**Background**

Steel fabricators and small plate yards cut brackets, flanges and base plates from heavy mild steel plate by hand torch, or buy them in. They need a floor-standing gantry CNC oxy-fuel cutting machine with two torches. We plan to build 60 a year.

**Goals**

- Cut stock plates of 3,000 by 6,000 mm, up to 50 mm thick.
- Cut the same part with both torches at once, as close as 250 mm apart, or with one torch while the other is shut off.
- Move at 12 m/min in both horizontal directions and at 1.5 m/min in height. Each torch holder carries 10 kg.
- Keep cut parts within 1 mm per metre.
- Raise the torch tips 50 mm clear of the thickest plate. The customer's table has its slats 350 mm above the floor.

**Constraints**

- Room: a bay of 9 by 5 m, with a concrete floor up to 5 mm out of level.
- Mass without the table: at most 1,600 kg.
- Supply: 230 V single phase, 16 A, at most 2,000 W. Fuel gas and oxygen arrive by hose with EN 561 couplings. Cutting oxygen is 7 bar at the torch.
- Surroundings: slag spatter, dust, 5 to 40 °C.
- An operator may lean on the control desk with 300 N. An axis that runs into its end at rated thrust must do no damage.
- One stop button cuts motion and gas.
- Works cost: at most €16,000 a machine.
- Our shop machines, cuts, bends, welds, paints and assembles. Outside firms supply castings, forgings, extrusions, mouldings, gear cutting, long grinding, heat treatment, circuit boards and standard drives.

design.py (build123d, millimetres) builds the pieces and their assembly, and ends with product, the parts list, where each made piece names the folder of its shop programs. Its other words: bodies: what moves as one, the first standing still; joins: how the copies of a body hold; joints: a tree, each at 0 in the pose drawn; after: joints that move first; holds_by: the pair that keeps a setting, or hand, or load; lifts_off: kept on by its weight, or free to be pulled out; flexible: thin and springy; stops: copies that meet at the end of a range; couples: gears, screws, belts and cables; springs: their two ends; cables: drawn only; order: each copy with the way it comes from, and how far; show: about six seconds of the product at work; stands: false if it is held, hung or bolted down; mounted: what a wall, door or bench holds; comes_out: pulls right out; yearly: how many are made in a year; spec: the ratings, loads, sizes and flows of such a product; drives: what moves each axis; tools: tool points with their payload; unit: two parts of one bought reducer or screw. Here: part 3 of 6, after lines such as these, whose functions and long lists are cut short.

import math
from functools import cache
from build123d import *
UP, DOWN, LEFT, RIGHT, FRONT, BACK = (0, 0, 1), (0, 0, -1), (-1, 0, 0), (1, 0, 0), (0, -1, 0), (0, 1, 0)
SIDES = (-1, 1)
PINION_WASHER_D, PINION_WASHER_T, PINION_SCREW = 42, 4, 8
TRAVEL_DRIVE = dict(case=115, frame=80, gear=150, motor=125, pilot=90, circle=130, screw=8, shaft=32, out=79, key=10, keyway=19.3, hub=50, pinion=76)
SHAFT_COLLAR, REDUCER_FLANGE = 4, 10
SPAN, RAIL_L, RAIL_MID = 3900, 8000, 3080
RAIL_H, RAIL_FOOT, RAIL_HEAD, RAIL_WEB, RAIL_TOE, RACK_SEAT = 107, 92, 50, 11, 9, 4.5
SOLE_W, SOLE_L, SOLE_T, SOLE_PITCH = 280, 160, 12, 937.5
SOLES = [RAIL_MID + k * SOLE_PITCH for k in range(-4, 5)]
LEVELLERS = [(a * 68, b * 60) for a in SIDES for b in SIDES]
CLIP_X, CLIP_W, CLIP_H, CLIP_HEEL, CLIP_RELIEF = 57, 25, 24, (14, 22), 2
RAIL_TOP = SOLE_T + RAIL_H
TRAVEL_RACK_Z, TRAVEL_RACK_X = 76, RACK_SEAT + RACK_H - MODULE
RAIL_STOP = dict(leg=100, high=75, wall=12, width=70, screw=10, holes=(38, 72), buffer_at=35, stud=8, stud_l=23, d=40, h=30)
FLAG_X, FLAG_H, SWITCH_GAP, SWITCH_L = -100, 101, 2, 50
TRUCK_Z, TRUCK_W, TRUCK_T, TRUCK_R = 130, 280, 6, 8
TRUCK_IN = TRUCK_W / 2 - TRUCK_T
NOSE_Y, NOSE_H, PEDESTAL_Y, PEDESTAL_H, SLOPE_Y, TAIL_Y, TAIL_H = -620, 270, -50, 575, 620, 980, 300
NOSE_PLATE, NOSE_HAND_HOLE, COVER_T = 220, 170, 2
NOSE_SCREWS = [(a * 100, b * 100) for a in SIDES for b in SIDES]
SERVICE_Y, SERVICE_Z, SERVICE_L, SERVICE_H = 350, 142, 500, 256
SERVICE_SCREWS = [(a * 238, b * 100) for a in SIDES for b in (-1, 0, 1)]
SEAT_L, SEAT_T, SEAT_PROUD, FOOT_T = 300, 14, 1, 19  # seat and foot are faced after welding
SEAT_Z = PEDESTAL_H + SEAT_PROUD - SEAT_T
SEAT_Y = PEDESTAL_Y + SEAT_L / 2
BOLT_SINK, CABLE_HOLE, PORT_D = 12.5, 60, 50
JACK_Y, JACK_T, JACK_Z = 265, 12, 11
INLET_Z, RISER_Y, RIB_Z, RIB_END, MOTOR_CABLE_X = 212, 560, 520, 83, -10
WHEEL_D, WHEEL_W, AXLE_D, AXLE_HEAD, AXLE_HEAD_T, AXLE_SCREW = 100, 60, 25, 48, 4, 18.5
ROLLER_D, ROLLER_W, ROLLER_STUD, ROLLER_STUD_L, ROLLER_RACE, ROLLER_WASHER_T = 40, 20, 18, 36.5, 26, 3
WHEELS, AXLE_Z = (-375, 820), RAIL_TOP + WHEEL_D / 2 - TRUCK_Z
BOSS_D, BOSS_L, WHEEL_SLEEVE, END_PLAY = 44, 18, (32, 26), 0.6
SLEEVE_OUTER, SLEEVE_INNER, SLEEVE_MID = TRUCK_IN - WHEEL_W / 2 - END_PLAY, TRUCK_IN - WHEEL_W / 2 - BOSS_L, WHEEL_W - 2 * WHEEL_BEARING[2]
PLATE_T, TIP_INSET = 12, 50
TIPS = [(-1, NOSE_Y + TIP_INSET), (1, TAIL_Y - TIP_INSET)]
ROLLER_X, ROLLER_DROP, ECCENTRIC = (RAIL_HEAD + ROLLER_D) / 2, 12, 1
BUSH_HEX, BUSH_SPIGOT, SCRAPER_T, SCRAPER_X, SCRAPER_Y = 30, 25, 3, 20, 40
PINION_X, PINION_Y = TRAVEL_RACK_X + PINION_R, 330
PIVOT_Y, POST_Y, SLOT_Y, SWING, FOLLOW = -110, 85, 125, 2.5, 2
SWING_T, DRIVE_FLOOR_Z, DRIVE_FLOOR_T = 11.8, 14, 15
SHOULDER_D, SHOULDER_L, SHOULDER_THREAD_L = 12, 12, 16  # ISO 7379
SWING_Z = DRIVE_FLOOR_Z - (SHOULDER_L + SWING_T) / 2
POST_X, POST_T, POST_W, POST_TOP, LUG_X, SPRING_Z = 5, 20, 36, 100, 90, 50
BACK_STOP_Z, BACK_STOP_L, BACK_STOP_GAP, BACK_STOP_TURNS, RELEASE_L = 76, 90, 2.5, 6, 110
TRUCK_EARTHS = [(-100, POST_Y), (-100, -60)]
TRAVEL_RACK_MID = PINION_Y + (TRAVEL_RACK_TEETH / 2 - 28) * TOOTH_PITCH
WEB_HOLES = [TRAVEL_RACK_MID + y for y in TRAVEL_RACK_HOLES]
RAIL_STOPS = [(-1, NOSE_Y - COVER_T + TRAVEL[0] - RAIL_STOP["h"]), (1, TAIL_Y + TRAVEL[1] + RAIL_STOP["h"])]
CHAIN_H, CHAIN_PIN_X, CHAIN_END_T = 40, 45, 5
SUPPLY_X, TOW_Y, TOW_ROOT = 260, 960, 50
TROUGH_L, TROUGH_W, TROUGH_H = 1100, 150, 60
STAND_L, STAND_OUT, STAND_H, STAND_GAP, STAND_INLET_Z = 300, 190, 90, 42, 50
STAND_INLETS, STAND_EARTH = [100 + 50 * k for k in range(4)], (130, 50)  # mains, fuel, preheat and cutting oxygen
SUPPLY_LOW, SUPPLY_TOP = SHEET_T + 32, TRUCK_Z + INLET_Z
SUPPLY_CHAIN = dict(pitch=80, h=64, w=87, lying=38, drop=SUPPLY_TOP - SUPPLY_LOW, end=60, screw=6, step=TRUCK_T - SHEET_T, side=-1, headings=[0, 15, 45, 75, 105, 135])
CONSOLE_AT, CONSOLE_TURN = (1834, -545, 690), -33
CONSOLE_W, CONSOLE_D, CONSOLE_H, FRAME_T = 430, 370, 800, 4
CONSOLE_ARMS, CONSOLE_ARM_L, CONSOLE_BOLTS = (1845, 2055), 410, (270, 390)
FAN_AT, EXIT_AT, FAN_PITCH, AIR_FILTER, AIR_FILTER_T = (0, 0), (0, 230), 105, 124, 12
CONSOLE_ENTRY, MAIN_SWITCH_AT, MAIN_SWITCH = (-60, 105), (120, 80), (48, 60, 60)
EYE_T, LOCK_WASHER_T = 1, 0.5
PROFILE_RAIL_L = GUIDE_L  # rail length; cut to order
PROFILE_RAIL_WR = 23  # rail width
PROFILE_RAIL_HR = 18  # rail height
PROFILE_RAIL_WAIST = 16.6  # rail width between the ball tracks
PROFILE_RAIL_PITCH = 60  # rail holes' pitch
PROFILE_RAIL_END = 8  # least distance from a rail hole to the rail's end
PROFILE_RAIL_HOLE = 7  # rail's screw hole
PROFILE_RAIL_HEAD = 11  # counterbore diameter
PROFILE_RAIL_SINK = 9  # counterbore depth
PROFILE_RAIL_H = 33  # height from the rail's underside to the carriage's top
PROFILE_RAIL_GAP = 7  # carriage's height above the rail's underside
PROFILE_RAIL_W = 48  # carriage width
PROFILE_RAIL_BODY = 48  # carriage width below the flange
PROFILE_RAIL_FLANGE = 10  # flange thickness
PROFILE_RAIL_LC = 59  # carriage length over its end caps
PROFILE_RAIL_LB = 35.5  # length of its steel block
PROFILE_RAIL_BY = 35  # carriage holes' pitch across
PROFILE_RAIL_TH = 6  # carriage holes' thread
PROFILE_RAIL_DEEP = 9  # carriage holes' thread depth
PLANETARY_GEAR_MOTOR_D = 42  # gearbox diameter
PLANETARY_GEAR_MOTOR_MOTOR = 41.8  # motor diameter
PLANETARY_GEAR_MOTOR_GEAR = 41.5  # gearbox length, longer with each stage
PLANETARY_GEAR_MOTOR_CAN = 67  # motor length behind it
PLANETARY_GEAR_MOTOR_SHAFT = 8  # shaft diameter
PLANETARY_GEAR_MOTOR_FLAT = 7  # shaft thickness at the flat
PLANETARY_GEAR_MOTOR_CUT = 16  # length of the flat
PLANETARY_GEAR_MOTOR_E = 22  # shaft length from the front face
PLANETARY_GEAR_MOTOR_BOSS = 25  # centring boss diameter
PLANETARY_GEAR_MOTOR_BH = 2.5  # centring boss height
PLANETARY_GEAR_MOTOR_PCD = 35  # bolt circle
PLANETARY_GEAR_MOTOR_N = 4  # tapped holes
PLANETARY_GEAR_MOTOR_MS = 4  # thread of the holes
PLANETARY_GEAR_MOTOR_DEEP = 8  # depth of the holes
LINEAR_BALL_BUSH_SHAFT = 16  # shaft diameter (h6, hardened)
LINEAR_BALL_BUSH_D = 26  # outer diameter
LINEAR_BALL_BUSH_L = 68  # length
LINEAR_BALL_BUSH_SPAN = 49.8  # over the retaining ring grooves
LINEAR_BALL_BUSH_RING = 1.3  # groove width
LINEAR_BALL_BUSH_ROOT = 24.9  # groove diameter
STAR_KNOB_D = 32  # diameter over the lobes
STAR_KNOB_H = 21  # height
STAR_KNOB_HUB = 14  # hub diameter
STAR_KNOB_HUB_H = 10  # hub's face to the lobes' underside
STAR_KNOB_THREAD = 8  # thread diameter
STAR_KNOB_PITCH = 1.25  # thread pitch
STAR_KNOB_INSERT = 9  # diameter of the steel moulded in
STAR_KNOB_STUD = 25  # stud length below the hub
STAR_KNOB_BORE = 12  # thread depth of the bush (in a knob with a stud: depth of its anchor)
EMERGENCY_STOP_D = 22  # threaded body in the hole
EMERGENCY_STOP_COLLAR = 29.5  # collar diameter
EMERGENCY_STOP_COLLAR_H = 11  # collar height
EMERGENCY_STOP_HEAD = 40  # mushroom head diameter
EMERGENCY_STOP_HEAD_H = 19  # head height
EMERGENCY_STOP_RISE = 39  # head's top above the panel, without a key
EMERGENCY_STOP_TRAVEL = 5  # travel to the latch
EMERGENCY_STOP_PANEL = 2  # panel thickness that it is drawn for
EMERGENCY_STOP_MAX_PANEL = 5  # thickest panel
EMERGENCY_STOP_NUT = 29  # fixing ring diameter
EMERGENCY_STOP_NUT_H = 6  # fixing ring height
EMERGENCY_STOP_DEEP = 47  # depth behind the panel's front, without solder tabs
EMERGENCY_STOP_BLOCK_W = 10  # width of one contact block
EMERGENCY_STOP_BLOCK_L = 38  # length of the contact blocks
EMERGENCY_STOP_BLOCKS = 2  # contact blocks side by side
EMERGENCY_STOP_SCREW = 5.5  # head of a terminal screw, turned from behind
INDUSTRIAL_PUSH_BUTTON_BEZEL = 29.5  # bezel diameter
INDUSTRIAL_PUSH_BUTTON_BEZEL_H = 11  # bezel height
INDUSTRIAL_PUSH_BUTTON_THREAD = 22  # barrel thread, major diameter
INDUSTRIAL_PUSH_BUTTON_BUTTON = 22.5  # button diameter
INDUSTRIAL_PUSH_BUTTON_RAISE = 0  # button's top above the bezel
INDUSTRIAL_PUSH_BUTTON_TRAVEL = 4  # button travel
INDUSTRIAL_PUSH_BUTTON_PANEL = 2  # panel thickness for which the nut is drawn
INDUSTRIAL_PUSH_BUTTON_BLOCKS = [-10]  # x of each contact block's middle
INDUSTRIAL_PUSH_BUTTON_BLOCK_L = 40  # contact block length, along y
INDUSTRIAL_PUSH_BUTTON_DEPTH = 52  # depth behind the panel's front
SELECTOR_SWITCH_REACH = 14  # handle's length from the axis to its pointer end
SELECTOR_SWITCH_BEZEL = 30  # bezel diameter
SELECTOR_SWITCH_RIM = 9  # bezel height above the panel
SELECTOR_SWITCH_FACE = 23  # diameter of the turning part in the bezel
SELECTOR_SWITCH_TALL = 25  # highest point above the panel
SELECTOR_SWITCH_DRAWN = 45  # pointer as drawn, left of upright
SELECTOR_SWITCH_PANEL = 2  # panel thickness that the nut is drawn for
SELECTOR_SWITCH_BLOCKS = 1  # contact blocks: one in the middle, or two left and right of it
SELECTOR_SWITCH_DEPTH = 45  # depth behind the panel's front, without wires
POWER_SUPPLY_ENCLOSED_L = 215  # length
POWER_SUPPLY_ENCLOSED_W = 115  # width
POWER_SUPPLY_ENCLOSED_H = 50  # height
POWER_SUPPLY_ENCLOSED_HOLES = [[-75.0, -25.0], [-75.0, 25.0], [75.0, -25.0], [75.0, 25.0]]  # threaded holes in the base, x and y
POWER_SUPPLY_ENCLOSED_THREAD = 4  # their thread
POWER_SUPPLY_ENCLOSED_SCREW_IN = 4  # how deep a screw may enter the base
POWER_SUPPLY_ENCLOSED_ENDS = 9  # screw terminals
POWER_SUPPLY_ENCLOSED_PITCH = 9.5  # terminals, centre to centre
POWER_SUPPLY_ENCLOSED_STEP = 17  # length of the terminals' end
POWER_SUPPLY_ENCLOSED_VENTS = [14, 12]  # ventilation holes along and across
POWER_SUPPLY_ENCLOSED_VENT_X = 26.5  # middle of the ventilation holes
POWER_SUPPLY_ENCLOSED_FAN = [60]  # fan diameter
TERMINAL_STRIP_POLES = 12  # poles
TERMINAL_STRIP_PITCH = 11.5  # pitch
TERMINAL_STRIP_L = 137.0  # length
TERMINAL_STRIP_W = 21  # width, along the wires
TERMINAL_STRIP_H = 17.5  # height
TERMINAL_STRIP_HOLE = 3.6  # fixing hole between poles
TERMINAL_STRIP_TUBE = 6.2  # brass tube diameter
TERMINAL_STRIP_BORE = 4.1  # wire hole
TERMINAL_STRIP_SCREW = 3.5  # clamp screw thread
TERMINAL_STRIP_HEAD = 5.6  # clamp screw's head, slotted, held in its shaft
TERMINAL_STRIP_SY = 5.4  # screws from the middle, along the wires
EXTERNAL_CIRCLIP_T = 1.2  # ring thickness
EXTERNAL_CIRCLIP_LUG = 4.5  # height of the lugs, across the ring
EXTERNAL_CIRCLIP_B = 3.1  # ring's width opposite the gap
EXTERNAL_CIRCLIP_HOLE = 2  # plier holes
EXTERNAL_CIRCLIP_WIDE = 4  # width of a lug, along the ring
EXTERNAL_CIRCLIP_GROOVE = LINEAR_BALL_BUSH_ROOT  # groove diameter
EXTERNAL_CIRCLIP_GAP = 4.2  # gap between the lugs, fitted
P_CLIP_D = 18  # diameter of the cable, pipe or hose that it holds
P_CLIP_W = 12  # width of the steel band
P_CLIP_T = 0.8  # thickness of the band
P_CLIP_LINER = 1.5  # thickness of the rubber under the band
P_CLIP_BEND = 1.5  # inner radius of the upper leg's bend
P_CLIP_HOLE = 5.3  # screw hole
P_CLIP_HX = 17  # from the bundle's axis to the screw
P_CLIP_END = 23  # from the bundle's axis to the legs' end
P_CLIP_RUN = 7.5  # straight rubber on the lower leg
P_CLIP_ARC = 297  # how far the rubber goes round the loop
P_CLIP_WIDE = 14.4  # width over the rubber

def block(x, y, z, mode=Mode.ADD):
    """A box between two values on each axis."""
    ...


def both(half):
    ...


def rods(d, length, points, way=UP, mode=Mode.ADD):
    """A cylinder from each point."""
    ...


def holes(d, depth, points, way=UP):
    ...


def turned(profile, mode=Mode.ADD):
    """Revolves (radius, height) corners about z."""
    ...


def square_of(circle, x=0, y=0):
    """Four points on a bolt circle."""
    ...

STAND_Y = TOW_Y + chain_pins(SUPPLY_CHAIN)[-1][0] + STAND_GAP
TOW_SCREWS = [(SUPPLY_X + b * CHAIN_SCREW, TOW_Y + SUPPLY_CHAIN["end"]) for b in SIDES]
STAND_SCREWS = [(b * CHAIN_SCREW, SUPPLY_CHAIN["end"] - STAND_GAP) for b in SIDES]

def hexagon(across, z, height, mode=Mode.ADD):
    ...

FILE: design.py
def make_filter_mat():
    with BuildPart() as mat:
        with BuildSketch():
            RectangleRounded(94, 94, 3)
        extrude(amount=AIR_FILTER_T - 3)
    return mat.part


def make_main_switch():
    w, h, d = MAIN_SWITCH
    with BuildPart() as switch:
        block(both(w / 2), both(h / 2), (-FRAME_T - d, -FRAME_T))
        rods(22, FRAME_T + 8, [(0, 0, -FRAME_T)])
        block(both(1.5), (10, 12.7), (-FRAME_T, -1))  # sits in the hole's notch
        holes(6, 8, [(12 * k, h / 2, -40) for k in (-1, 0, 1)], FRONT)
        holes(10, 8, [(0, 0, -FRAME_T - d)])
    return switch.part


def make_main_switch_plate():
    with BuildPart() as plate:
        with BuildSketch():
            RectangleRounded(64, 64, 5)
        extrude(amount=8)
        holes(22, 8, [(0, 0)])
    return plate.part


def make_main_switch_handle():
    with BuildPart() as handle:
        rods(50, 8, [(0, 0, 8)])
        with BuildSketch(Plane.XY.offset(16)):
            SlotOverall(50, 12)
        extrude(amount=18)
        holes(8, 12, [(12, -6, 25)], BACK)  # for a padlock
    return handle.part


def make_earth_lug():
    with BuildPart() as lug:
        rods(8, EYE_T, [(0, 0)])
        block(both(2.5), (-18, 0), (0, EYE_T))
        block(both(2.5), (-18, -9), (0, 5))
        holes(4.3, EYE_T, [(0, 0)])
    return lug.part


def make_mains_inlet():
    with BuildPart() as inlet:
        turned([(0, -14), (10, -14), (10, 0), (13, 0), (13, 30), (10, 30), (10, 14), (0, 14)])
        hexagon(27, 0, 6)
        rods(2.5, 12, [(-4, -2.5, 14), (4, -2.5, 14), (0, 4.5, 14)])
    return inlet.part


def make_blanking_plug():
    r = PORT_D / 2
    with BuildPart() as plug:
        turned([(0, -2.5), (r + 3, -2.5, 1), (r + 3, 0), (r, 0), (r, TRUCK_T), (r + 1, TRUCK_T), (r - 0.5, TRUCK_T + 3), (r - 2, TRUCK_T + 3), (r - 2, 0), (0, 0)])
    return plug.part


def profile_rail_bar(length, play):  # the rail's section, grown by the play, drawn along x
    w, n, h = PROFILE_RAIL_WR / 2 + play, PROFILE_RAIL_WAIST / 2 + play, PROFILE_RAIL_HR
    with BuildPart() as bar:
        with BuildSketch(Plane.YZ):
            with BuildLine():
                Polyline((0, -play), (w, -play), (w, h * 0.45), (n, h * 0.58), (n, h * 0.68), (w, h * 0.8), (w, h * 0.95 + play), (w - h * 0.05, h + play), (0, h + play), close=True)
            make_face()
            mirror(about=Plane.YZ)
        extrude(amount=length / 2, both=True)
    return bar.part


def make_profile_rail_rail():
    count = int((PROFILE_RAIL_L - 2 * PROFILE_RAIL_END) // PROFILE_RAIL_PITCH) + 1
    with BuildPart() as rail:
        add(profile_rail_bar(PROFILE_RAIL_L, 0))
        with Locations((0, 0, PROFILE_RAIL_HR)):
            with GridLocations(PROFILE_RAIL_PITCH, 1, count, 1):
                CounterBoreHole(PROFILE_RAIL_HOLE / 2, PROFILE_RAIL_HEAD / 2, PROFILE_RAIL_SINK)
    return rail.part


def make_profile_rail_carriage():
    with BuildPart() as carriage:
        with Locations((0, 0, PROFILE_RAIL_H)):
            Box(PROFILE_RAIL_LB, PROFILE_RAIL_BODY, PROFILE_RAIL_H - PROFILE_RAIL_GAP, align=(Align.CENTER, Align.CENTER, Align.MAX))
            Box(PROFILE_RAIL_LB, PROFILE_RAIL_W, PROFILE_RAIL_FLANGE, align=(Align.CENTER, Align.CENTER, Align.MAX))
        chamfer(carriage.edges().filter_by(Axis.X).group_by(Axis.Z)[-1], PROFILE_RAIL_H * 0.02)
        with Locations((0, 0, PROFILE_RAIL_GAP)):  # the plastic end caps, a little smaller than the block
            Box(PROFILE_RAIL_LC, PROFILE_RAIL_BODY * 0.97, (PROFILE_RAIL_H - PROFILE_RAIL_GAP) * 0.95, align=(Align.CENTER, Align.CENTER, Align.MIN))
        with Locations((PROFILE_RAIL_LC / 2 - PROFILE_RAIL_H * 0.04, 0, PROFILE_RAIL_GAP), (PROFILE_RAIL_H * 0.04 - PROFILE_RAIL_LC / 2, 0, PROFILE_RAIL_GAP)):  # the line between cap and end seal
            Box(0.3, PROFILE_RAIL_W, PROFILE_RAIL_H, align=(Align.CENTER, Align.CENTER, Align.MIN), mode=Mode.SUBTRACT)
            Box(0.3, PROFILE_RAIL_BODY * 0.94, (PROFILE_RAIL_H - PROFILE_RAIL_GAP) * 0.92, align=(Align.CENTER, Align.CENTER, Align.MIN))
        add(profile_rail_bar(PROFILE_RAIL_LC, 0.02), mode=Mode.SUBTRACT)
        with Locations((0, 0, PROFILE_RAIL_H - PROFILE_RAIL_DEEP / 2)):
            with GridLocations(1, PROFILE_RAIL_BY, 1, 2):
                Cylinder(PROFILE_RAIL_TH / 2, PROFILE_RAIL_DEEP, mode=Mode.SUBTRACT)
    return carriage.part


def make_planetary_gear_motor_gearbox():
    with BuildPart() as box:
        with Locations((0, 0, -PLANETARY_GEAR_MOTOR_GEAR / 2)):
            Cylinder(PLANETARY_GEAR_MOTOR_D / 2, PLANETARY_GEAR_MOTOR_GEAR)
        chamfer(box.edges(), 0.4)
        with BuildSketch(Plane.XY.offset(-PLANETARY_GEAR_MOTOR_DEEP - 1), Plane.XY.offset(2 - PLANETARY_GEAR_MOTOR_GEAR)):
            Circle(PLANETARY_GEAR_MOTOR_D / 2)
            Circle(PLANETARY_GEAR_MOTOR_D / 2 - 0.4, mode=Mode.SUBTRACT)
        extrude(amount=0.5, mode=Mode.SUBTRACT)  # joints of front cover, ring gear and motor flange
        with Locations((0, 0, PLANETARY_GEAR_MOTOR_BH / 2)):
            Cylinder(PLANETARY_GEAR_MOTOR_BOSS / 2, PLANETARY_GEAR_MOTOR_BH)
        with PolarLocations(PLANETARY_GEAR_MOTOR_PCD / 2, PLANETARY_GEAR_MOTOR_N, 45):
            Cylinder(PLANETARY_GEAR_MOTOR_MS / 2, 2 * PLANETARY_GEAR_MOTOR_DEEP, mode=Mode.SUBTRACT)
        Cylinder(PLANETARY_GEAR_MOTOR_SHAFT / 2 + 0.1, 2 * PLANETARY_GEAR_MOTOR_DEEP, mode=Mode.SUBTRACT)
    return box.part


def make_planetary_gear_motor_motor():
    end = -PLANETARY_GEAR_MOTOR_GEAR - PLANETARY_GEAR_MOTOR_CAN
    with BuildPart() as motor:
        with Locations((0, 0, end + PLANETARY_GEAR_MOTOR_CAN / 2)):
            Cylinder(PLANETARY_GEAR_MOTOR_MOTOR / 2, PLANETARY_GEAR_MOTOR_CAN)
        fillet(motor.edges().group_by(Axis.Z)[0], PLANETARY_GEAR_MOTOR_MOTOR * 0.03)
        with Locations((0, 0, end + PLANETARY_GEAR_MOTOR_CAN * 0.45)):
            Cylinder(PLANETARY_GEAR_MOTOR_MOTOR / 2 + 0.08, PLANETARY_GEAR_MOTOR_CAN * 0.6)  # flux ring rolled round the can
        with Locations((0, 0, end - 1)):
            Cylinder(PLANETARY_GEAR_MOTOR_MOTOR * 0.16, 2)  # rear bearing
        with Locations((PLANETARY_GEAR_MOTOR_MOTOR * 0.33, 0, end - 2.5), (-PLANETARY_GEAR_MOTOR_MOTOR * 0.33, 0, end - 2.5)):
            Box(0.5, PLANETARY_GEAR_MOTOR_MOTOR * 0.09, 7)  # terminals
    return motor.part


def make_planetary_gear_motor_shaft():
    with BuildPart() as shaft:
        with Locations((0, 0, (PLANETARY_GEAR_MOTOR_E - PLANETARY_GEAR_MOTOR_DEEP) / 2)):
            Cylinder(PLANETARY_GEAR_MOTOR_SHAFT / 2, PLANETARY_GEAR_MOTOR_E + PLANETARY_GEAR_MOTOR_DEEP)
        chamfer(shaft.edges().group_by(Axis.Z)[-1], 0.4)
        with Locations((PLANETARY_GEAR_MOTOR_FLAT, 0, PLANETARY_GEAR_MOTOR_E - PLANETARY_GEAR_MOTOR_CUT / 2)):
            Box(PLANETARY_GEAR_MOTOR_SHAFT, PLANETARY_GEAR_MOTOR_SHAFT, PLANETARY_GEAR_MOTOR_CUT, mode=Mode.SUBTRACT)  # the flat
    return shaft.part


def make_linear_ball_bush_bush():
    low = (Align.CENTER, Align.CENTER, Align.MIN)
    with BuildPart() as bush:
        Cylinder(LINEAR_BALL_BUSH_D / 2, LINEAR_BALL_BUSH_L, align=low)
        chamfer(bush.edges().filter_by(GeomType.CIRCLE), LINEAR_BALL_BUSH_D * 0.02)
        with Locations((0, 0, LINEAR_BALL_BUSH_L / 2 - LINEAR_BALL_BUSH_SPAN / 2), (0, 0, LINEAR_BALL_BUSH_L / 2 + LINEAR_BALL_BUSH_SPAN / 2 - LINEAR_BALL_BUSH_RING)):
            Cylinder(LINEAR_BALL_BUSH_D, LINEAR_BALL_BUSH_RING, align=low, mode=Mode.SUBTRACT)
            Cylinder(LINEAR_BALL_BUSH_ROOT / 2, LINEAR_BALL_BUSH_RING, align=low)
        with Locations((0, 0, 0), (0, 0, LINEAR_BALL_BUSH_L - LINEAR_BALL_BUSH_D * 0.03)):  # the end seals lie a little inside the sleeve
            Cylinder(LINEAR_BALL_BUSH_D * 0.3 + LINEAR_BALL_BUSH_SHAFT * 0.2, LINEAR_BALL_BUSH_D * 0.03, align=low, mode=Mode.SUBTRACT)
        Cylinder(LINEAR_BALL_BUSH_SHAFT / 2 + 0.02, LINEAR_BALL_BUSH_L, align=low, mode=Mode.SUBTRACT)
    return bush.part


def make_star_knob_knob():
    with BuildPart() as knob:
        with BuildSketch(Plane.XY.offset(STAR_KNOB_HUB_H)) as star:
            Circle(STAR_KNOB_D / 2)
            with PolarLocations(STAR_KNOB_D * 0.56, 7):
                Circle(STAR_KNOB_D * 0.15, mode=Mode.SUBTRACT)
            fillet(star.vertices(), STAR_KNOB_D * 0.06)
        extrude(amount=STAR_KNOB_H - STAR_KNOB_HUB_H)
        with Locations((0, 0, STAR_KNOB_H - STAR_KNOB_D * 0.9)):
            Sphere(STAR_KNOB_D * 0.9, mode=Mode.INTERSECT)  # domed top
        fillet(knob.faces().sort_by(Axis.Z)[-1].edges(), STAR_KNOB_D * 0.03)
        Cylinder(STAR_KNOB_HUB / 2, STAR_KNOB_HUB_H, align=(Align.CENTER, Align.CENTER, Align.MIN))
        Cylinder(STAR_KNOB_INSERT / 2, STAR_KNOB_BORE + 1, align=(Align.CENTER, Align.CENTER, Align.MIN), mode=Mode.SUBTRACT)
    return knob.part


def make_star_knob_insert():
    with BuildPart() as insert:
        Cylinder(STAR_KNOB_INSERT / 2, STAR_KNOB_BORE + 1, align=(Align.CENTER, Align.CENTER, Align.MIN))
        Cylinder(STAR_KNOB_THREAD / 2, STAR_KNOB_STUD, align=(Align.CENTER, Align.CENTER, Align.MAX))
        chamfer(insert.edges().sort_by(Axis.Z)[0], STAR_KNOB_PITCH * 0.6)
    return insert.part


def make_emergency_stop_body():
    with BuildPart() as body:
        Cylinder(EMERGENCY_STOP_COLLAR / 2, EMERGENCY_STOP_COLLAR_H, align=(Align.CENTER, Align.CENTER, Align.MIN))
        fillet(body.edges().group_by(Axis.Z)[-1], 1.2)
        Cylinder(EMERGENCY_STOP_D / 2, EMERGENCY_STOP_MAX_PANEL + EMERGENCY_STOP_NUT_H + 2, rotation=(180, 0, 0), align=(Align.CENTER, Align.CENTER, Align.MIN))
        with Locations((0, 0, EMERGENCY_STOP_COLLAR_H)):
            Cylinder(0.41 * EMERGENCY_STOP_D + 0.15, 2 * EMERGENCY_STOP_TRAVEL + 2, mode=Mode.SUBTRACT)  # the head's stem slides here
    return body.part


def make_emergency_stop_head():
    with BuildPart() as head:
        with Locations((0, 0, EMERGENCY_STOP_RISE - EMERGENCY_STOP_HEAD_H / 2)):
            Cylinder(EMERGENCY_STOP_HEAD / 2, EMERGENCY_STOP_HEAD_H)
        fillet(head.edges().group_by(Axis.Z)[-1], 0.5 * EMERGENCY_STOP_HEAD_H)
        fillet(head.edges().group_by(Axis.Z)[0], 1.5)
        with Locations((0, 0, EMERGENCY_STOP_COLLAR_H - 0.8)):
            Cylinder(0.41 * EMERGENCY_STOP_D, EMERGENCY_STOP_RISE - EMERGENCY_STOP_COLLAR_H - 2, align=(Align.CENTER, Align.CENTER, Align.MIN))
        with BuildSketch(Plane.XY.offset(EMERGENCY_STOP_RISE)):  # arrows that show the way to turn
            for a in (0, 120, 240):
                SlotArc(CenterArc((0, 0), 0.19 * EMERGENCY_STOP_HEAD, a, 60), 0.035 * EMERGENCY_STOP_HEAD)
                with Locations(Location((0.19 * EMERGENCY_STOP_HEAD * math.cos(math.radians(a)), 0.19 * EMERGENCY_STOP_HEAD * math.sin(math.radians(a)), 0), (0, 0, a + 30))):
                    RegularPolygon(0.07 * EMERGENCY_STOP_HEAD, 3)
        extrude(amount=-0.7, mode=Mode.SUBTRACT)
    return head.part


def make_emergency_stop_nut():
    with BuildPart() as nut:
        with Locations((0, 0, -EMERGENCY_STOP_PANEL - EMERGENCY_STOP_NUT_H / 2)):
            Cylinder(EMERGENCY_STOP_NUT / 2, EMERGENCY_STOP_NUT_H)
            with PolarLocations(EMERGENCY_STOP_NUT / 2, 12):
                Cylinder(0.05 * EMERGENCY_STOP_NUT, EMERGENCY_STOP_NUT_H, mode=Mode.SUBTRACT)
            Cylinder(EMERGENCY_STOP_D / 2, EMERGENCY_STOP_NUT_H, mode=Mode.SUBTRACT)
    return nut.part

def make_emergency_stop_contacts():
    top = -EMERGENCY_STOP_MAX_PANEL - EMERGENCY_STOP_NUT_H - 2
    with BuildPart() as contacts:
        with Locations((0, 0, top - 3)):
            Box(EMERGENCY_STOP_COLLAR, EMERGENCY_STOP_COLLAR, 6)  # coupling on the body's end
        fillet(contacts.edges().filter_by(Axis.Z), 2)
        with Locations((0, 0, (top - 6 - EMERGENCY_STOP_DEEP) / 2)):
            with GridLocations(EMERGENCY_STOP_BLOCK_W, 0, EMERGENCY_STOP_BLOCKS, 1):
                Box(EMERGENCY_STOP_BLOCK_W - 0.3, EMERGENCY_STOP_BLOCK_L, EMERGENCY_STOP_DEEP + top - 6)
        with GridLocations(EMERGENCY_STOP_BLOCK_W, EMERGENCY_STOP_BLOCK_L, EMERGENCY_STOP_BLOCKS, 2):
            with Locations((0, 0, 8 - EMERGENCY_STOP_DEEP)):
                Box(4.5, 12, 4.5, mode=Mode.SUBTRACT)  # the wire goes in at the block's end
        with GridLocations(EMERGENCY_STOP_BLOCK_W, EMERGENCY_STOP_BLOCK_L - 10, EMERGENCY_STOP_BLOCKS, 2):
            with Locations((0, 0, -EMERGENCY_STOP_DEEP)):
                Cylinder(EMERGENCY_STOP_SCREW / 2 + 0.5, 6, mode=Mode.SUBTRACT)
            with Locations((0, 0, 2.2 - EMERGENCY_STOP_DEEP)):
                Cylinder(EMERGENCY_STOP_SCREW / 2, 2.4)  # terminal screw, sunk
            with Locations((0, 0, 1 - EMERGENCY_STOP_DEEP)):
                Box(EMERGENCY_STOP_SCREW, 1, 1.6, mode=Mode.SUBTRACT)
    return contacts.part


def make_industrial_push_button_barrel():
    with BuildPart() as barrel:
        with Locations((0, 0, INDUSTRIAL_PUSH_BUTTON_BEZEL_H / 2)):
            Cylinder(INDUSTRIAL_PUSH_BUTTON_BEZEL / 2, INDUSTRIAL_PUSH_BUTTON_BEZEL_H)
        chamfer(barrel.edges().sort_by(Axis.Z)[-1], 2.2)
        with Locations((0, 0, -9)):
            Cylinder(INDUSTRIAL_PUSH_BUTTON_THREAD / 2, 18)
        with Locations((0, 0, 1)):
            Cylinder(INDUSTRIAL_PUSH_BUTTON_BUTTON / 2 + 0.15, 20, align=(Align.CENTER, Align.CENTER, Align.MIN), mode=Mode.SUBTRACT)
        with Locations((0, INDUSTRIAL_PUSH_BUTTON_THREAD / 2, -0.8)):
            Box(3, 2.4, 1.6)  # key for the notch in the panel
    return barrel.part


def make_industrial_push_button_button():
    with BuildPart() as button:
        with Locations((0, 0, 1.2 + INDUSTRIAL_PUSH_BUTTON_TRAVEL)):
            Cylinder(INDUSTRIAL_PUSH_BUTTON_BUTTON / 2, INDUSTRIAL_PUSH_BUTTON_BEZEL_H + INDUSTRIAL_PUSH_BUTTON_RAISE - 1.2 - INDUSTRIAL_PUSH_BUTTON_TRAVEL, align=(Align.CENTER, Align.CENTER, Align.MIN))
        fillet(button.edges().sort_by(Axis.Z)[-1], 0.8)
    return button.part


def make_industrial_push_button_nut():
    with BuildPart() as nut:
        with BuildSketch(Plane.XY.offset(-INDUSTRIAL_PUSH_BUTTON_PANEL)):
            Circle(14)
            with PolarLocations(14, 12):
                Circle(1, mode=Mode.SUBTRACT)  # grips for the ring spanner
            Circle(INDUSTRIAL_PUSH_BUTTON_THREAD / 2 + 0.05, mode=Mode.SUBTRACT)
        extrude(amount=-5)
    return nut.part


def make_industrial_push_button_blocks():
    with BuildPart() as blocks:
        with BuildSketch(Plane.XY.offset(-14)):
            RectangleRounded(30, INDUSTRIAL_PUSH_BUTTON_BLOCK_L, 2)  # collar that clips on the barrel
        extrude(amount=-10)
        with Locations((0, 0, -14)):
            Cylinder(INDUSTRIAL_PUSH_BUTTON_THREAD / 2 + 0.05, 8, mode=Mode.SUBTRACT)
        with Locations(*[(x, 0, -12 - INDUSTRIAL_PUSH_BUTTON_DEPTH / 2) for x in INDUSTRIAL_PUSH_BUTTON_BLOCKS]):
            Box(9.6, INDUSTRIAL_PUSH_BUTTON_BLOCK_L - 2, INDUSTRIAL_PUSH_BUTTON_DEPTH - 24)
        with Locations(*[(x, s * (INDUSTRIAL_PUSH_BUTTON_BLOCK_L / 2 - 6), -INDUSTRIAL_PUSH_BUTTON_DEPTH) for x in INDUSTRIAL_PUSH_BUTTON_BLOCKS for s in (-1, 1)]):
            Cylinder(3.3, 8, mode=Mode.SUBTRACT)  # terminal screws
        with Locations(*[(x, s * (INDUSTRIAL_PUSH_BUTTON_BLOCK_L / 2 - 6), -INDUSTRIAL_PUSH_BUTTON_DEPTH + 3) for x in INDUSTRIAL_PUSH_BUTTON_BLOCKS for s in (-1, 1)]):
            Cylinder(2.8, 2.4)
            Box(6, 0.8, 1.2, align=(Align.CENTER, Align.CENTER, Align.MAX), mode=Mode.SUBTRACT)
    return blocks.part


def make_selector_switch_head():
    with BuildPart() as head:
        with Locations((0, 0, SELECTOR_SWITCH_RIM / 2)):
            Cylinder(SELECTOR_SWITCH_BEZEL / 2, SELECTOR_SWITCH_RIM)
        chamfer(head.edges().group_by(Axis.Z)[-1], 1.5)
        with Locations((0, 0, -8)):
            Cylinder(11, 16)  # M22 barrel through the panel
        with Locations((0, 11.5, -0.4 * SELECTOR_SWITCH_PANEL)):
            Box(3, 2.4, 0.8 * SELECTOR_SWITCH_PANEL)  # lug that sits in the hole's notch
        with Locations((0, 0, SELECTOR_SWITCH_RIM / 2 + 1)):
            Cylinder(SELECTOR_SWITCH_FACE / 2 + 0.15, SELECTOR_SWITCH_RIM - 2, mode=Mode.SUBTRACT)  # pocket for the turning part
        with Locations((0, 0, -9)):
            Cylinder(8, 14, mode=Mode.SUBTRACT)
    return head.part


def make_selector_switch_nut():
    with BuildPart() as nut:
        with Locations((0, 0, -SELECTOR_SWITCH_PANEL - 2.5)):
            Cylinder(14.3, 5)
            Cylinder(11, 5, mode=Mode.SUBTRACT)
            with PolarLocations(14.6, 12):
                Cylinder(1.2, 5, mode=Mode.SUBTRACT)  # grips for the ring spanner
    return nut.part


def make_selector_switch_handle():
    with BuildPart() as handle:
        with Locations((0, 0, SELECTOR_SWITCH_RIM / 2 + 1.25)):
            Cylinder(SELECTOR_SWITCH_FACE / 2, SELECTOR_SWITCH_RIM - 1.5)
        with BuildSketch(Plane.XY.offset(SELECTOR_SWITCH_RIM + 0.3)):
            with Locations((0, (SELECTOR_SWITCH_REACH - 13) / 2)):
                RectangleRounded(8, SELECTOR_SWITCH_REACH + 13, 3.5)
        extrude(amount=SELECTOR_SWITCH_TALL - SELECTOR_SWITCH_RIM - 0.3, taper=3)
        fillet(handle.edges().group_by(Axis.Z)[-1], 0.8)
        with Locations((0, SELECTOR_SWITCH_REACH / 2 + 1, SELECTOR_SWITCH_TALL)):
            Box(1.6, SELECTOR_SWITCH_REACH - 5, 1, mode=Mode.SUBTRACT)  # white pointer line
    return handle.part.rotate(Axis.Z, SELECTOR_SWITCH_DRAWN)


def make_selector_switch_contacts():
    deep = SELECTOR_SWITCH_DEPTH - 20
    with BuildPart() as block:
        with Locations((0, 0, -16)):
            Box(30, 34, 8)  # carrier, clamped on the barrel
        with Locations((0, 0, -14)):
            Cylinder(11.05, 4, mode=Mode.SUBTRACT)
        with Locations((0, 0, -20 - deep / 2)):
            with GridLocations(20, 1, SELECTOR_SWITCH_BLOCKS, 1):  # three places, 10 apart; of two blocks the middle stays free
                Box(9.8, 40, deep)
        with Locations((0, 0, -SELECTOR_SWITCH_DEPTH)):
            with GridLocations(20, 30, SELECTOR_SWITCH_BLOCKS, 2):
                Cylinder(3.3, 8, mode=Mode.SUBTRACT)
        with Locations((0, 0, -SELECTOR_SWITCH_DEPTH + 3)):
            with GridLocations(20, 30, SELECTOR_SWITCH_BLOCKS, 2):
                Cylinder(2.9, 2)  # terminal screws
                with Locations((0, 0, -1)):
                    Box(5, 0.8, 1.2, mode=Mode.SUBTRACT)
        with Locations((0, 0, -SELECTOR_SWITCH_DEPTH + 8)):
            with GridLocations(20, 40, SELECTOR_SWITCH_BLOCKS, 2):
                Box(5, 8, 4, mode=Mode.SUBTRACT)  # wire entries
    return block.part


def make_power_supply_enclosed_supply():
    edge = POWER_SUPPLY_ENCLOSED_L / 2 - POWER_SUPPLY_ENCLOSED_STEP  # the cover ends here, the terminals begin
    side = -POWER_SUPPLY_ENCLOSED_W / 2 + 3 + POWER_SUPPLY_ENCLOSED_ENDS * POWER_SUPPLY_ENCLOSED_PITCH / 2  # middle of the terminals
    low = Align.CENTER, Align.CENTER, Align.MIN
    with BuildPart() as supply:
        with Locations((-POWER_SUPPLY_ENCLOSED_STEP / 2, 0, 0)):
            Box(POWER_SUPPLY_ENCLOSED_L - POWER_SUPPLY_ENCLOSED_STEP, POWER_SUPPLY_ENCLOSED_W, POWER_SUPPLY_ENCLOSED_H, align=low)
        Box(POWER_SUPPLY_ENCLOSED_L, POWER_SUPPLY_ENCLOSED_W, 1.5, align=low)
        with Locations((edge + POWER_SUPPLY_ENCLOSED_STEP / 2 - 1, side, 0)):
            Box(POWER_SUPPLY_ENCLOSED_STEP - 2, POWER_SUPPLY_ENCLOSED_ENDS * POWER_SUPPLY_ENCLOSED_PITCH + 1.5, POWER_SUPPLY_ENCLOSED_H - 13, align=low)
        with Locations(*[(edge + POWER_SUPPLY_ENCLOSED_STEP / 2 - 1, side + (k - POWER_SUPPLY_ENCLOSED_ENDS / 2) * POWER_SUPPLY_ENCLOSED_PITCH, 0) for k in range(POWER_SUPPLY_ENCLOSED_ENDS + 1)]):
            Box(POWER_SUPPLY_ENCLOSED_STEP - 2, 1.5, POWER_SUPPLY_ENCLOSED_H - 5, align=low)
        with Locations(*[(edge + POWER_SUPPLY_ENCLOSED_STEP / 2, side + (k + 0.5 - POWER_SUPPLY_ENCLOSED_ENDS / 2) * POWER_SUPPLY_ENCLOSED_PITCH, POWER_SUPPLY_ENCLOSED_H - 13) for k in range(POWER_SUPPLY_ENCLOSED_ENDS)]):
            Cylinder(POWER_SUPPLY_ENCLOSED_PITCH * 0.35, 2.5, align=low)  # terminal screws
        with Locations(*[(edge + POWER_SUPPLY_ENCLOSED_STEP / 2, side + (k + 0.5 - POWER_SUPPLY_ENCLOSED_ENDS / 2) * POWER_SUPPLY_ENCLOSED_PITCH, POWER_SUPPLY_ENCLOSED_H - 10.5) for k in range(POWER_SUPPLY_ENCLOSED_ENDS)]):
            Box(POWER_SUPPLY_ENCLOSED_PITCH * 0.6, 1, 1.6, mode=Mode.SUBTRACT)
        with Locations(Location((edge, POWER_SUPPLY_ENCLOSED_W / 2 - 5, POWER_SUPPLY_ENCLOSED_H / 2), (0, 90, 0))):
            Cylinder(2.5, 4, align=low)  # trims the output voltage
        with Locations((POWER_SUPPLY_ENCLOSED_VENT_X, 0, POWER_SUPPLY_ENCLOSED_H)):
            with GridLocations(8, 8, *POWER_SUPPLY_ENCLOSED_VENTS):
                Cylinder(2.5, 2, mode=Mode.SUBTRACT)
        for fan in POWER_SUPPLY_ENCLOSED_FAN:
            with BuildSketch(Plane.XY.offset(POWER_SUPPLY_ENCLOSED_H)):
                with Locations((-POWER_SUPPLY_ENCLOSED_L / 2 + fan / 2 + 8, 0)):
                    for r in (1, 0.78, 0.56):
                        Circle(r * fan / 2)
                        Circle(r * fan / 2 - 4, mode=Mode.SUBTRACT)
                    Rectangle(fan, 3, mode=Mode.SUBTRACT)
                    Rectangle(3, fan, mode=Mode.SUBTRACT)
            extrude(amount=-1, mode=Mode.SUBTRACT)
        with Locations(*[(x, y, 0) for x, y in POWER_SUPPLY_ENCLOSED_HOLES]):
            Cylinder(POWER_SUPPLY_ENCLOSED_THREAD / 2, POWER_SUPPLY_ENCLOSED_SCREW_IN, align=low, mode=Mode.SUBTRACT)
    return supply.part


def make_power_supply_enclosed_terminal_cover():
    edge = POWER_SUPPLY_ENCLOSED_L / 2 - POWER_SUPPLY_ENCLOSED_STEP
    with BuildPart() as cover:
        with Locations((edge + 0.3, -POWER_SUPPLY_ENCLOSED_W / 2 + 3 + POWER_SUPPLY_ENCLOSED_ENDS * POWER_SUPPLY_ENCLOSED_PITCH / 2, POWER_SUPPLY_ENCLOSED_H - 0.5)):
            Box(POWER_SUPPLY_ENCLOSED_STEP - 0.3, POWER_SUPPLY_ENCLOSED_ENDS * POWER_SUPPLY_ENCLOSED_PITCH + 1.5, 1.2, align=(Align.MIN, Align.CENTER, Align.MAX))
        with Locations((POWER_SUPPLY_ENCLOSED_L / 2, -POWER_SUPPLY_ENCLOSED_W / 2 + 3 + POWER_SUPPLY_ENCLOSED_ENDS * POWER_SUPPLY_ENCLOSED_PITCH / 2, POWER_SUPPLY_ENCLOSED_H - 0.5)):
            Box(1.2, POWER_SUPPLY_ENCLOSED_ENDS * POWER_SUPPLY_ENCLOSED_PITCH + 1.5, 7, align=(Align.MAX, Align.CENTER, Align.MAX))
    return cover.part


def make_terminal_strip_housing():
    mid = 1.2 + TERMINAL_STRIP_TUBE / 2
    with BuildPart() as housing:
        with BuildSketch():
            Rectangle(TERMINAL_STRIP_L - 2, TERMINAL_STRIP_HOLE + 2.4)  # the web that joins the poles
        extrude(amount=2.5)
        with GridLocations(TERMINAL_STRIP_PITCH, 1, TERMINAL_STRIP_POLES, 1):
            Box(TERMINAL_STRIP_PITCH - 1, TERMINAL_STRIP_W, mid + TERMINAL_STRIP_TUBE / 2 + 0.8, align=(Align.CENTER, Align.CENTER, Align.MIN))
            with Locations((0, -TERMINAL_STRIP_SY), (0, TERMINAL_STRIP_SY)):
                Cylinder(TERMINAL_STRIP_HEAD / 2 + 1.05, TERMINAL_STRIP_H, align=(Align.CENTER, Align.CENTER, Align.MIN))
        with GridLocations(TERMINAL_STRIP_PITCH, 1, TERMINAL_STRIP_POLES - 1, 1):
            Cylinder(TERMINAL_STRIP_HOLE / 2, 3 * TERMINAL_STRIP_H, mode=Mode.SUBTRACT)  # for the fixing screws, whose heads sit between the towers
        with GridLocations(TERMINAL_STRIP_PITCH, 1, TERMINAL_STRIP_POLES, 1):
            with Locations(Location((0, 0, mid), (90, 0, 0))):
                Cylinder(TERMINAL_STRIP_TUBE / 2 + 0.03, TERMINAL_STRIP_W + 1, mode=Mode.SUBTRACT)
            with Locations((0, -TERMINAL_STRIP_SY, mid), (0, TERMINAL_STRIP_SY, mid)):
                Cylinder(TERMINAL_STRIP_SCREW / 2 + 0.5, TERMINAL_STRIP_H, align=(Align.CENTER, Align.CENTER, Align.MIN), mode=Mode.SUBTRACT)
            with Locations((0, -TERMINAL_STRIP_SY, mid + TERMINAL_STRIP_TUBE / 2), (0, TERMINAL_STRIP_SY, mid + TERMINAL_STRIP_TUBE / 2)):
                Cylinder(TERMINAL_STRIP_HEAD / 2 + 0.25, TERMINAL_STRIP_H, align=(Align.CENTER, Align.CENTER, Align.MIN), mode=Mode.SUBTRACT)  # room for the head to come down
    return housing.part


def make_terminal_strip_tubes():
    with BuildPart() as tubes:
        with GridLocations(TERMINAL_STRIP_PITCH, 1, TERMINAL_STRIP_POLES, 1):
            with Locations(Location((0, 0, 1.2 + TERMINAL_STRIP_TUBE / 2), (90, 0, 0))):
                Cylinder(TERMINAL_STRIP_TUBE / 2, TERMINAL_STRIP_W - 4)
                Cylinder(TERMINAL_STRIP_BORE / 2, TERMINAL_STRIP_W, mode=Mode.SUBTRACT)
            with Locations((0, -TERMINAL_STRIP_SY, 1.2 + TERMINAL_STRIP_TUBE / 2), (0, TERMINAL_STRIP_SY, 1.2 + TERMINAL_STRIP_TUBE / 2)):
                Cylinder(TERMINAL_STRIP_SCREW / 2 + 0.03, TERMINAL_STRIP_H, align=(Align.CENTER, Align.CENTER, Align.MIN), mode=Mode.SUBTRACT)
    return tubes.part


def make_terminal_strip_screws():
    tip = 1.2 + TERMINAL_STRIP_TUBE / 2 + TERMINAL_STRIP_BORE / 2
    with BuildPart() as screws:
        with GridLocations(TERMINAL_STRIP_PITCH, 1, TERMINAL_STRIP_POLES, 1):
            with Locations((0, -TERMINAL_STRIP_SY, tip), (0, TERMINAL_STRIP_SY, tip)):
                Cylinder(TERMINAL_STRIP_SCREW / 2, TERMINAL_STRIP_H - 1.5 - tip, align=(Align.CENTER, Align.CENTER, Align.MIN))
            with Locations((0, -TERMINAL_STRIP_SY, TERMINAL_STRIP_H - 1.5), (0, TERMINAL_STRIP_SY, TERMINAL_STRIP_H - 1.5)):
                Cylinder(TERMINAL_STRIP_HEAD / 2, 0.7 * TERMINAL_STRIP_SCREW, align=(Align.CENTER, Align.CENTER, Align.MAX))
                Box(TERMINAL_STRIP_HEAD + 1, 0.8, 1.8, mode=Mode.SUBTRACT)
    return screws.part


def make_external_circlip_ring():
    inner = EXTERNAL_CIRCLIP_GROOVE / 2  # it sits on the groove's floor
    across = EXTERNAL_CIRCLIP_GAP / 2 + EXTERNAL_CIRCLIP_WIDE / 2  # from the middle to a plier hole
    with BuildPart() as ring:
        with BuildSketch() as flat:
            with Locations((0, 0.2 * EXTERNAL_CIRCLIP_B)):
                Circle(inner + 0.8 * EXTERNAL_CIRCLIP_B)  # off centre: the ring thins towards its lugs
            with Locations((-across, -0.6 * inner), (across, -0.6 * inner)):
                Rectangle(EXTERNAL_CIRCLIP_WIDE, inner + EXTERNAL_CIRCLIP_LUG, align=(Align.CENTER, Align.MAX))
            Circle(inner + EXTERNAL_CIRCLIP_LUG, mode=Mode.INTERSECT)
            Circle(inner, mode=Mode.SUBTRACT)
            Rectangle(EXTERNAL_CIRCLIP_GAP, inner + 2 * EXTERNAL_CIRCLIP_LUG, align=(Align.CENTER, Align.MAX), mode=Mode.SUBTRACT)
            fillet(flat.vertices(), 0.15 * EXTERNAL_CIRCLIP_B)
            down = math.sqrt((inner + EXTERNAL_CIRCLIP_LUG - EXTERNAL_CIRCLIP_HOLE) ** 2 - across**2)
            with Locations((-across, -down), (across, -down)):
                Circle(EXTERNAL_CIRCLIP_HOLE / 2, mode=Mode.SUBTRACT)  # for the pliers
        extrude(amount=EXTERNAL_CIRCLIP_T)
    return ring.part


def make_p_clip_band():
    r, b = P_CLIP_D / 2 + P_CLIP_LINER + P_CLIP_T / 2, P_CLIP_BEND + P_CLIP_T / 2  # to the middle of the band: the loop, the upper leg's bend
    zl, zu = r + P_CLIP_T / 2, 1.5 * P_CLIP_T + 0.2
    fall = math.asin((zl - zu - b) / (r + b))
    xb = (r + b) * math.cos(fall)
    deg = math.degrees(fall)
    with BuildPart() as band:
        with BuildLine(Plane.XZ) as path:
            Line((P_CLIP_END, P_CLIP_T / 2), (0, P_CLIP_T / 2))
            CenterArc((0, zl), r, -90, -270 - deg)
            CenterArc((xb, zu + b), b, 180 - deg, 90 + deg)
            Line((xb, zu), (P_CLIP_END, zu))
        with BuildSketch(Plane(origin=(P_CLIP_END, 0, P_CLIP_T / 2), x_dir=(0, 1, 0), z_dir=(-1, 0, 0))):
            Rectangle(P_CLIP_W, P_CLIP_T)
        sweep(path=path.line)
        with Locations((P_CLIP_HX, 0)):
            Cylinder(P_CLIP_HOLE / 2, 10, mode=Mode.SUBTRACT)
        fillet(band.edges().filter_by(Axis.Z).group_by(Axis.X)[-1], 0.4 * P_CLIP_W)  # the legs' rounded ends
    return band.part


def make_p_clip_liner():
    r = P_CLIP_D / 2 + P_CLIP_LINER  # the band's inside
    zl = r + P_CLIP_T
    with BuildPart() as liner:
        with BuildSketch(Plane.YZ) as channel:  # a channel that grips the band's edges
            with Locations((0, (P_CLIP_T + P_CLIP_LINER - 0.8) / 2)):
                Rectangle(P_CLIP_WIDE, P_CLIP_T + P_CLIP_LINER + 0.8)
            with Locations((0, P_CLIP_T / 2)):
                Rectangle(P_CLIP_W + 0.1, P_CLIP_T + 0.1, mode=Mode.SUBTRACT)
            with Locations((0, -0.5)):
                Rectangle(P_CLIP_W - 4, 1.2, mode=Mode.SUBTRACT)
        extrude(amount=P_CLIP_RUN)
        revolve(channel.sketch, axis=Axis((0, 0, zl), (0, 1, 0)), revolution_arc=P_CLIP_ARC)
        split(bisect_by=Plane.XY)  # the screw presses the lips flat on the face below
    return liner.part


# Where every copy stands


def at(point, way=UP, across=None):
    return Location(Plane(Vector(*point), x_dir=across, z_dir=way))


def on(points, z=0, way=UP, frame=Location()):
    return [frame * at((x, y, z), way) for x, y in points]


def merged(*groups):
    """Joins (frame, {piece: places}) groups; left comes before right, slave before master."""
    places = {}
    for frame, group in groups:
        for name, own in group.items():
            places.setdefault(name, []).extend(frame * place for place in own)
    return places


def together(names, places):
    return dict.fromkeys(names, places)


def stop_places(kind, stop, frames, reaches=(0, 0)):
    return {
        f"{kind} stop": [f for f, reach in zip(frames, reaches) if not reach],
        "Long stop": [f for f, reach in zip(frames, reaches) if reach],
        f"{kind} stop screw": [p for f in frames for p in on([(x, 0) for x in stop["holes"]], stop["wall"], UP, f)],
        **together((f"{kind} buffer", f"{kind} buffer stud"), [f * at((-reach, 0, stop["buffer_at"]), LEFT) for f, reach in zip(frames, reaches)]),
    }


def drive_places(kind, drive, face):
    """A geared servo whose face stands on its plate, with its pinion."""
    end = -SHAFT_COLLAR - drive["pinion"]
    return {
        **together((f"{kind} reducer", f"{kind} motor", f"{kind} shaft"), [face]),
        f"{kind} reducer screw": on(square_of(drive["circle"]), REDUCER_FLANGE, UP, face),
        f"{kind} pinion": [face * Pos(Z=end)],
        "Pinion washer": [face * Pos(Z=end - PINION_WASHER_T)],
        f"{kind} pinion screw": on([(0, 0)], end - PINION_WASHER_T, DOWN, face),
    }


def earth_places(kind, lugs):
    return {f"{kind} lug": lugs, f"{kind} washer": [p * Pos(Z=EYE_T) for p in lugs], f"{kind} screw": [p * Pos(Z=EYE_T + LOCK_WASHER_T) for p in lugs]}


def track_places(side):
    clips = [Location((a * CLIP_X, y, SOLE_T), 90 - 90 * a) for y in SOLES for a in SIDES]
    return {
        "Sole plate": on([(0, y) for y in SOLES]),
        "Levelling screw": on([(x, y + v) for y in SOLES for x, v in LEVELLERS], 20),
        "Floor rail": [Pos(0, RAIL_MID, SOLE_T)],
        "Rail clip": clips,
        "Clip screw": [p * Pos(Z=CLIP_H) for p in clips],
        "Travel rack": [at((side * TRAVEL_RACK_X, TRAVEL_RACK_MID, TRAVEL_RACK_Z), (side, 0, 0), BACK)],
        "Travel rack screw": [at((-side * RACK_SEAT, y, TRAVEL_RACK_Z), (-side, 0, 0)) for y in WEB_HOLES],
        "Travel flag": [Location((FLAG_X, y, SOLE_T), 90 - 90 * a) for y, a in zip((SOLES[0], SOLES[-1]), SIDES)],
        **stop_places("Rail", RAIL_STOP, [at((0, y, RAIL_TOP), UP, (0, way, 0)) for way, y in RAIL_STOPS]),
    }


SUPPLY_FRAME, STAND_FRAME = Location((SPAN / 2 + SUPPLY_X, TOW_Y, SUPPLY_TOP), 90), Pos(SPAN / 2 + SUPPLY_X, STAND_Y)


def stand_places():
    inlets = [at((STAND_OUT, y, STAND_INLET_Z), RIGHT, BACK) for y in STAND_INLETS]
    return {
        "Supply trough": on([(0, -(k + 0.5) * TROUGH_L) for k in range(3)]),
        "Inlet stand": [Pos()],
        "Supply chain run": [STAND_FRAME.inverse() * SUPPLY_FRAME],
        "Supply chain screw": on(STAND_SCREWS, TRUCK_T + CHAIN_END_T),
        "Mains inlet": inlets[:1],
        "Fuel inlet": inlets[1:2],
        "Oxygen inlet": inlets[2:],
        "Inlet nut": [f * at((0, 0, -TRUCK_T), DOWN) for f in inlets[1:]],
        **earth_places("Stand earth", [Location((*STAND_EARTH, TRUCK_T), -90)]),
    }


def drive_frame(side):
    """The left travel drive is the right one turned half round."""
    return Location((0, PINION_Y, 0), 90 - 90 * side)


POST_LUG = Location((POST_X + POST_T / 2, POST_Y, POST_TOP), -90)
FLOOR_LUGS = [Location((x, y, DRIVE_FLOOR_Z + DRIVE_FLOOR_T), 90) for x, y in TRUCK_EARTHS]


def truck_places(side):
    out, inward, drive = (side, 0, 0), (-side, 0, 0), drive_frame(side)
    axles = [at((0, y, AXLE_Z), out, BACK) for y in WHEELS]
    nose = at((0, NOSE_Y, NOSE_H / 2), FRONT, RIGHT)
    service = at((side * TRUCK_W / 2, SERVICE_Y, SERVICE_Z), out, BACK)
    scrapers = [at((0, y - way * SCRAPER_Y, PLATE_T / 2), (0, -way, 0), (way, 0, 0)) for way, y in TIPS]
    switches = [(FLAG_X, y) for _, y in TIPS]
    clip = at((MOTOR_CABLE_X, RIB_END, RIB_Z + PLATE_T / 2), BACK, LEFT)
    return {
        "Inner side": [Pos(X=(-side * (TRUCK_W - TRUCK_T) - TRUCK_T) / 2)],
        "Outer side": [Pos(X=(side * (TRUCK_W - TRUCK_T) - TRUCK_T) / 2)],
        **together(("Nose skin", "Tail skin"), [Pos()]),
        "Beam seat": [Pos(0, SEAT_Y, SEAT_Z)],
        "Pedestal rib": [Pos(Z=RIB_Z)],
        **together(("Cable clip", "Cable clip liner"), [clip]),
        "Cable clip screw": [clip * Pos(P_CLIP_HX, 0, 2 * P_CLIP_T + 0.2)],
        "Jack lug": [Pos(0, JACK_Y, PEDESTAL_H)],
        "Jack screw": [at((0, PEDESTAL_Y + SEAT_L + 35, PEDESTAL_H + JACK_Z), BACK)],
        "Tip plate": [Pos(Y=TIPS[0][1]), at((0, TIPS[1][1], PLATE_T), DOWN, RIGHT)],
        "Scraper": scrapers,
        "Scraper screw": [p for f in scrapers for p in on([(a * SCRAPER_X, 0) for a in SIDES], SCRAPER_T, UP, f)],
        "Axle boss": [f * Pos(Z=-TRUCK_IN) for f in axles],
        "Inner sleeve": [f * Pos(Z=BOSS_L - TRUCK_IN) for f in axles],
        "Middle sleeve": [f * Pos(Z=-SLEEVE_MID / 2) for f in axles],
        "Outer sleeve": [f * Pos(Z=WHEEL_W / 2) for f in axles],
        "Wheel": [f * Pos(Z=-WHEEL_W / 2) for f in axles],
        **together(("Wheel bearing inner", "Wheel bearing outer"), [f * Pos(Z=z) for f in axles for z in (-WHEEL_W / 2, SLEEVE_MID / 2)]),
        "Axle": [at((side * TRUCK_W / 2, y, AXLE_Z), inward, BACK) for y in WHEELS],
        "Axle screw": [p for f in axles for p in on([(a * AXLE_SCREW, 0) for a in SIDES], TRUCK_W / 2 + AXLE_HEAD_T, UP, f)],
        "Drive floor": [drive * Pos(Z=DRIVE_FLOOR_Z)],
        "Spring lug": [drive * Pos(LUG_X, POST_Y, DRIVE_FLOOR_Z + DRIVE_FLOOR_T)],
        "Swing plate": [drive * Pos(PINION_X, 0, SWING_Z)],
        "Spring post": [drive * Pos(POST_X, POST_Y, SWING_Z + SWING_T)],
        "Shoulder screw": on([(TRAVEL_RACK_X, PIVOT_Y), (TRAVEL_RACK_X, SLOT_Y)], DRIVE_FLOOR_Z - SHOULDER_L, DOWN, drive),
        "Mesh spring": [drive * at((POST_X + POST_T, POST_Y, SPRING_Z), RIGHT)],
        "Release screw": [drive * at((LUG_X + PLATE_T + 4, POST_Y, SPRING_Z), RIGHT)],
        "Release nut": [drive * at((POST_X, POST_Y, SPRING_Z), LEFT)],
        "Back stop screw": [drive * at((POST_X + POST_T + BACK_STOP_GAP + BACK_STOP_L, POST_Y, BACK_STOP_Z), RIGHT)],
        "Back stop nut": [drive * at((LUG_X + PLATE_T, POST_Y, BACK_STOP_Z), RIGHT)],
        **earth_places("Bonding", [drive * POST_LUG, drive * FLOOR_LUGS[0]]),
        **drive_places("Travel", TRAVEL_DRIVE, drive * Pos(PINION_X, 0, SWING_Z + SWING_T)),
        "Nose plate": [nose],
        "Nose screw": on(NOSE_SCREWS, COVER_T, UP, nose),
        "Service cover": [service],
        "Service screw": on(SERVICE_SCREWS, COVER_T, UP, service),
        "Travel switch": on(switches, SOLE_T + FLAG_H + SWITCH_GAP - TRUCK_Z),
        "Travel switch nut": on(switches, PLATE_T),
        "Tail grommet" if side > 0 else "Blanking plug": [at((0, TAIL_Y, INLET_Z), FRONT), at((0, RISER_Y, PEDESTAL_H), DOWN)],
    }


def guided_truck_places():
    """Only the truck under the console is guided sideways, so that the beam may grow with heat."""
    bushes = [(a * ROLLER_X, y) for a in SIDES for _, y in TIPS]
    rollers, tow = [(x, y + ECCENTRIC * (x < 0)) for x, y in bushes], INLET_Z - SUPPLY_CHAIN["h"] / 2
    return {
        "Eccentric bush": on(bushes[:2], -ROLLER_DROP),
        "Plain bush": on(bushes[2:], -ROLLER_DROP),
        "Roller inner": on(rollers, -ROLLER_DROP),
        "Roller outer": on(rollers, -ROLLER_DROP - 1 - ROLLER_W),
        "Roller washer": on(rollers, PLATE_T),
        "Roller nut": on(rollers, PLATE_T + ROLLER_WASHER_T),
        "Tow arm": [Pos(Z=tow)],
        "Supply chain": [TRUCK_FRAMES[1].inverse() * SUPPLY_FRAME],
        "Supply chain screw": on(TOW_SCREWS, tow + CHAIN_END_T),
        "Console arm": [Location((x - SPAN / 2, PEDESTAL_Y, CONSOLE_AT[2] - TRUCK_Z), 180) for x in CONSOLE_ARMS],
        **earth_places("Earth", [drive_frame(1) * FLOOR_LUGS[1]]),
    }
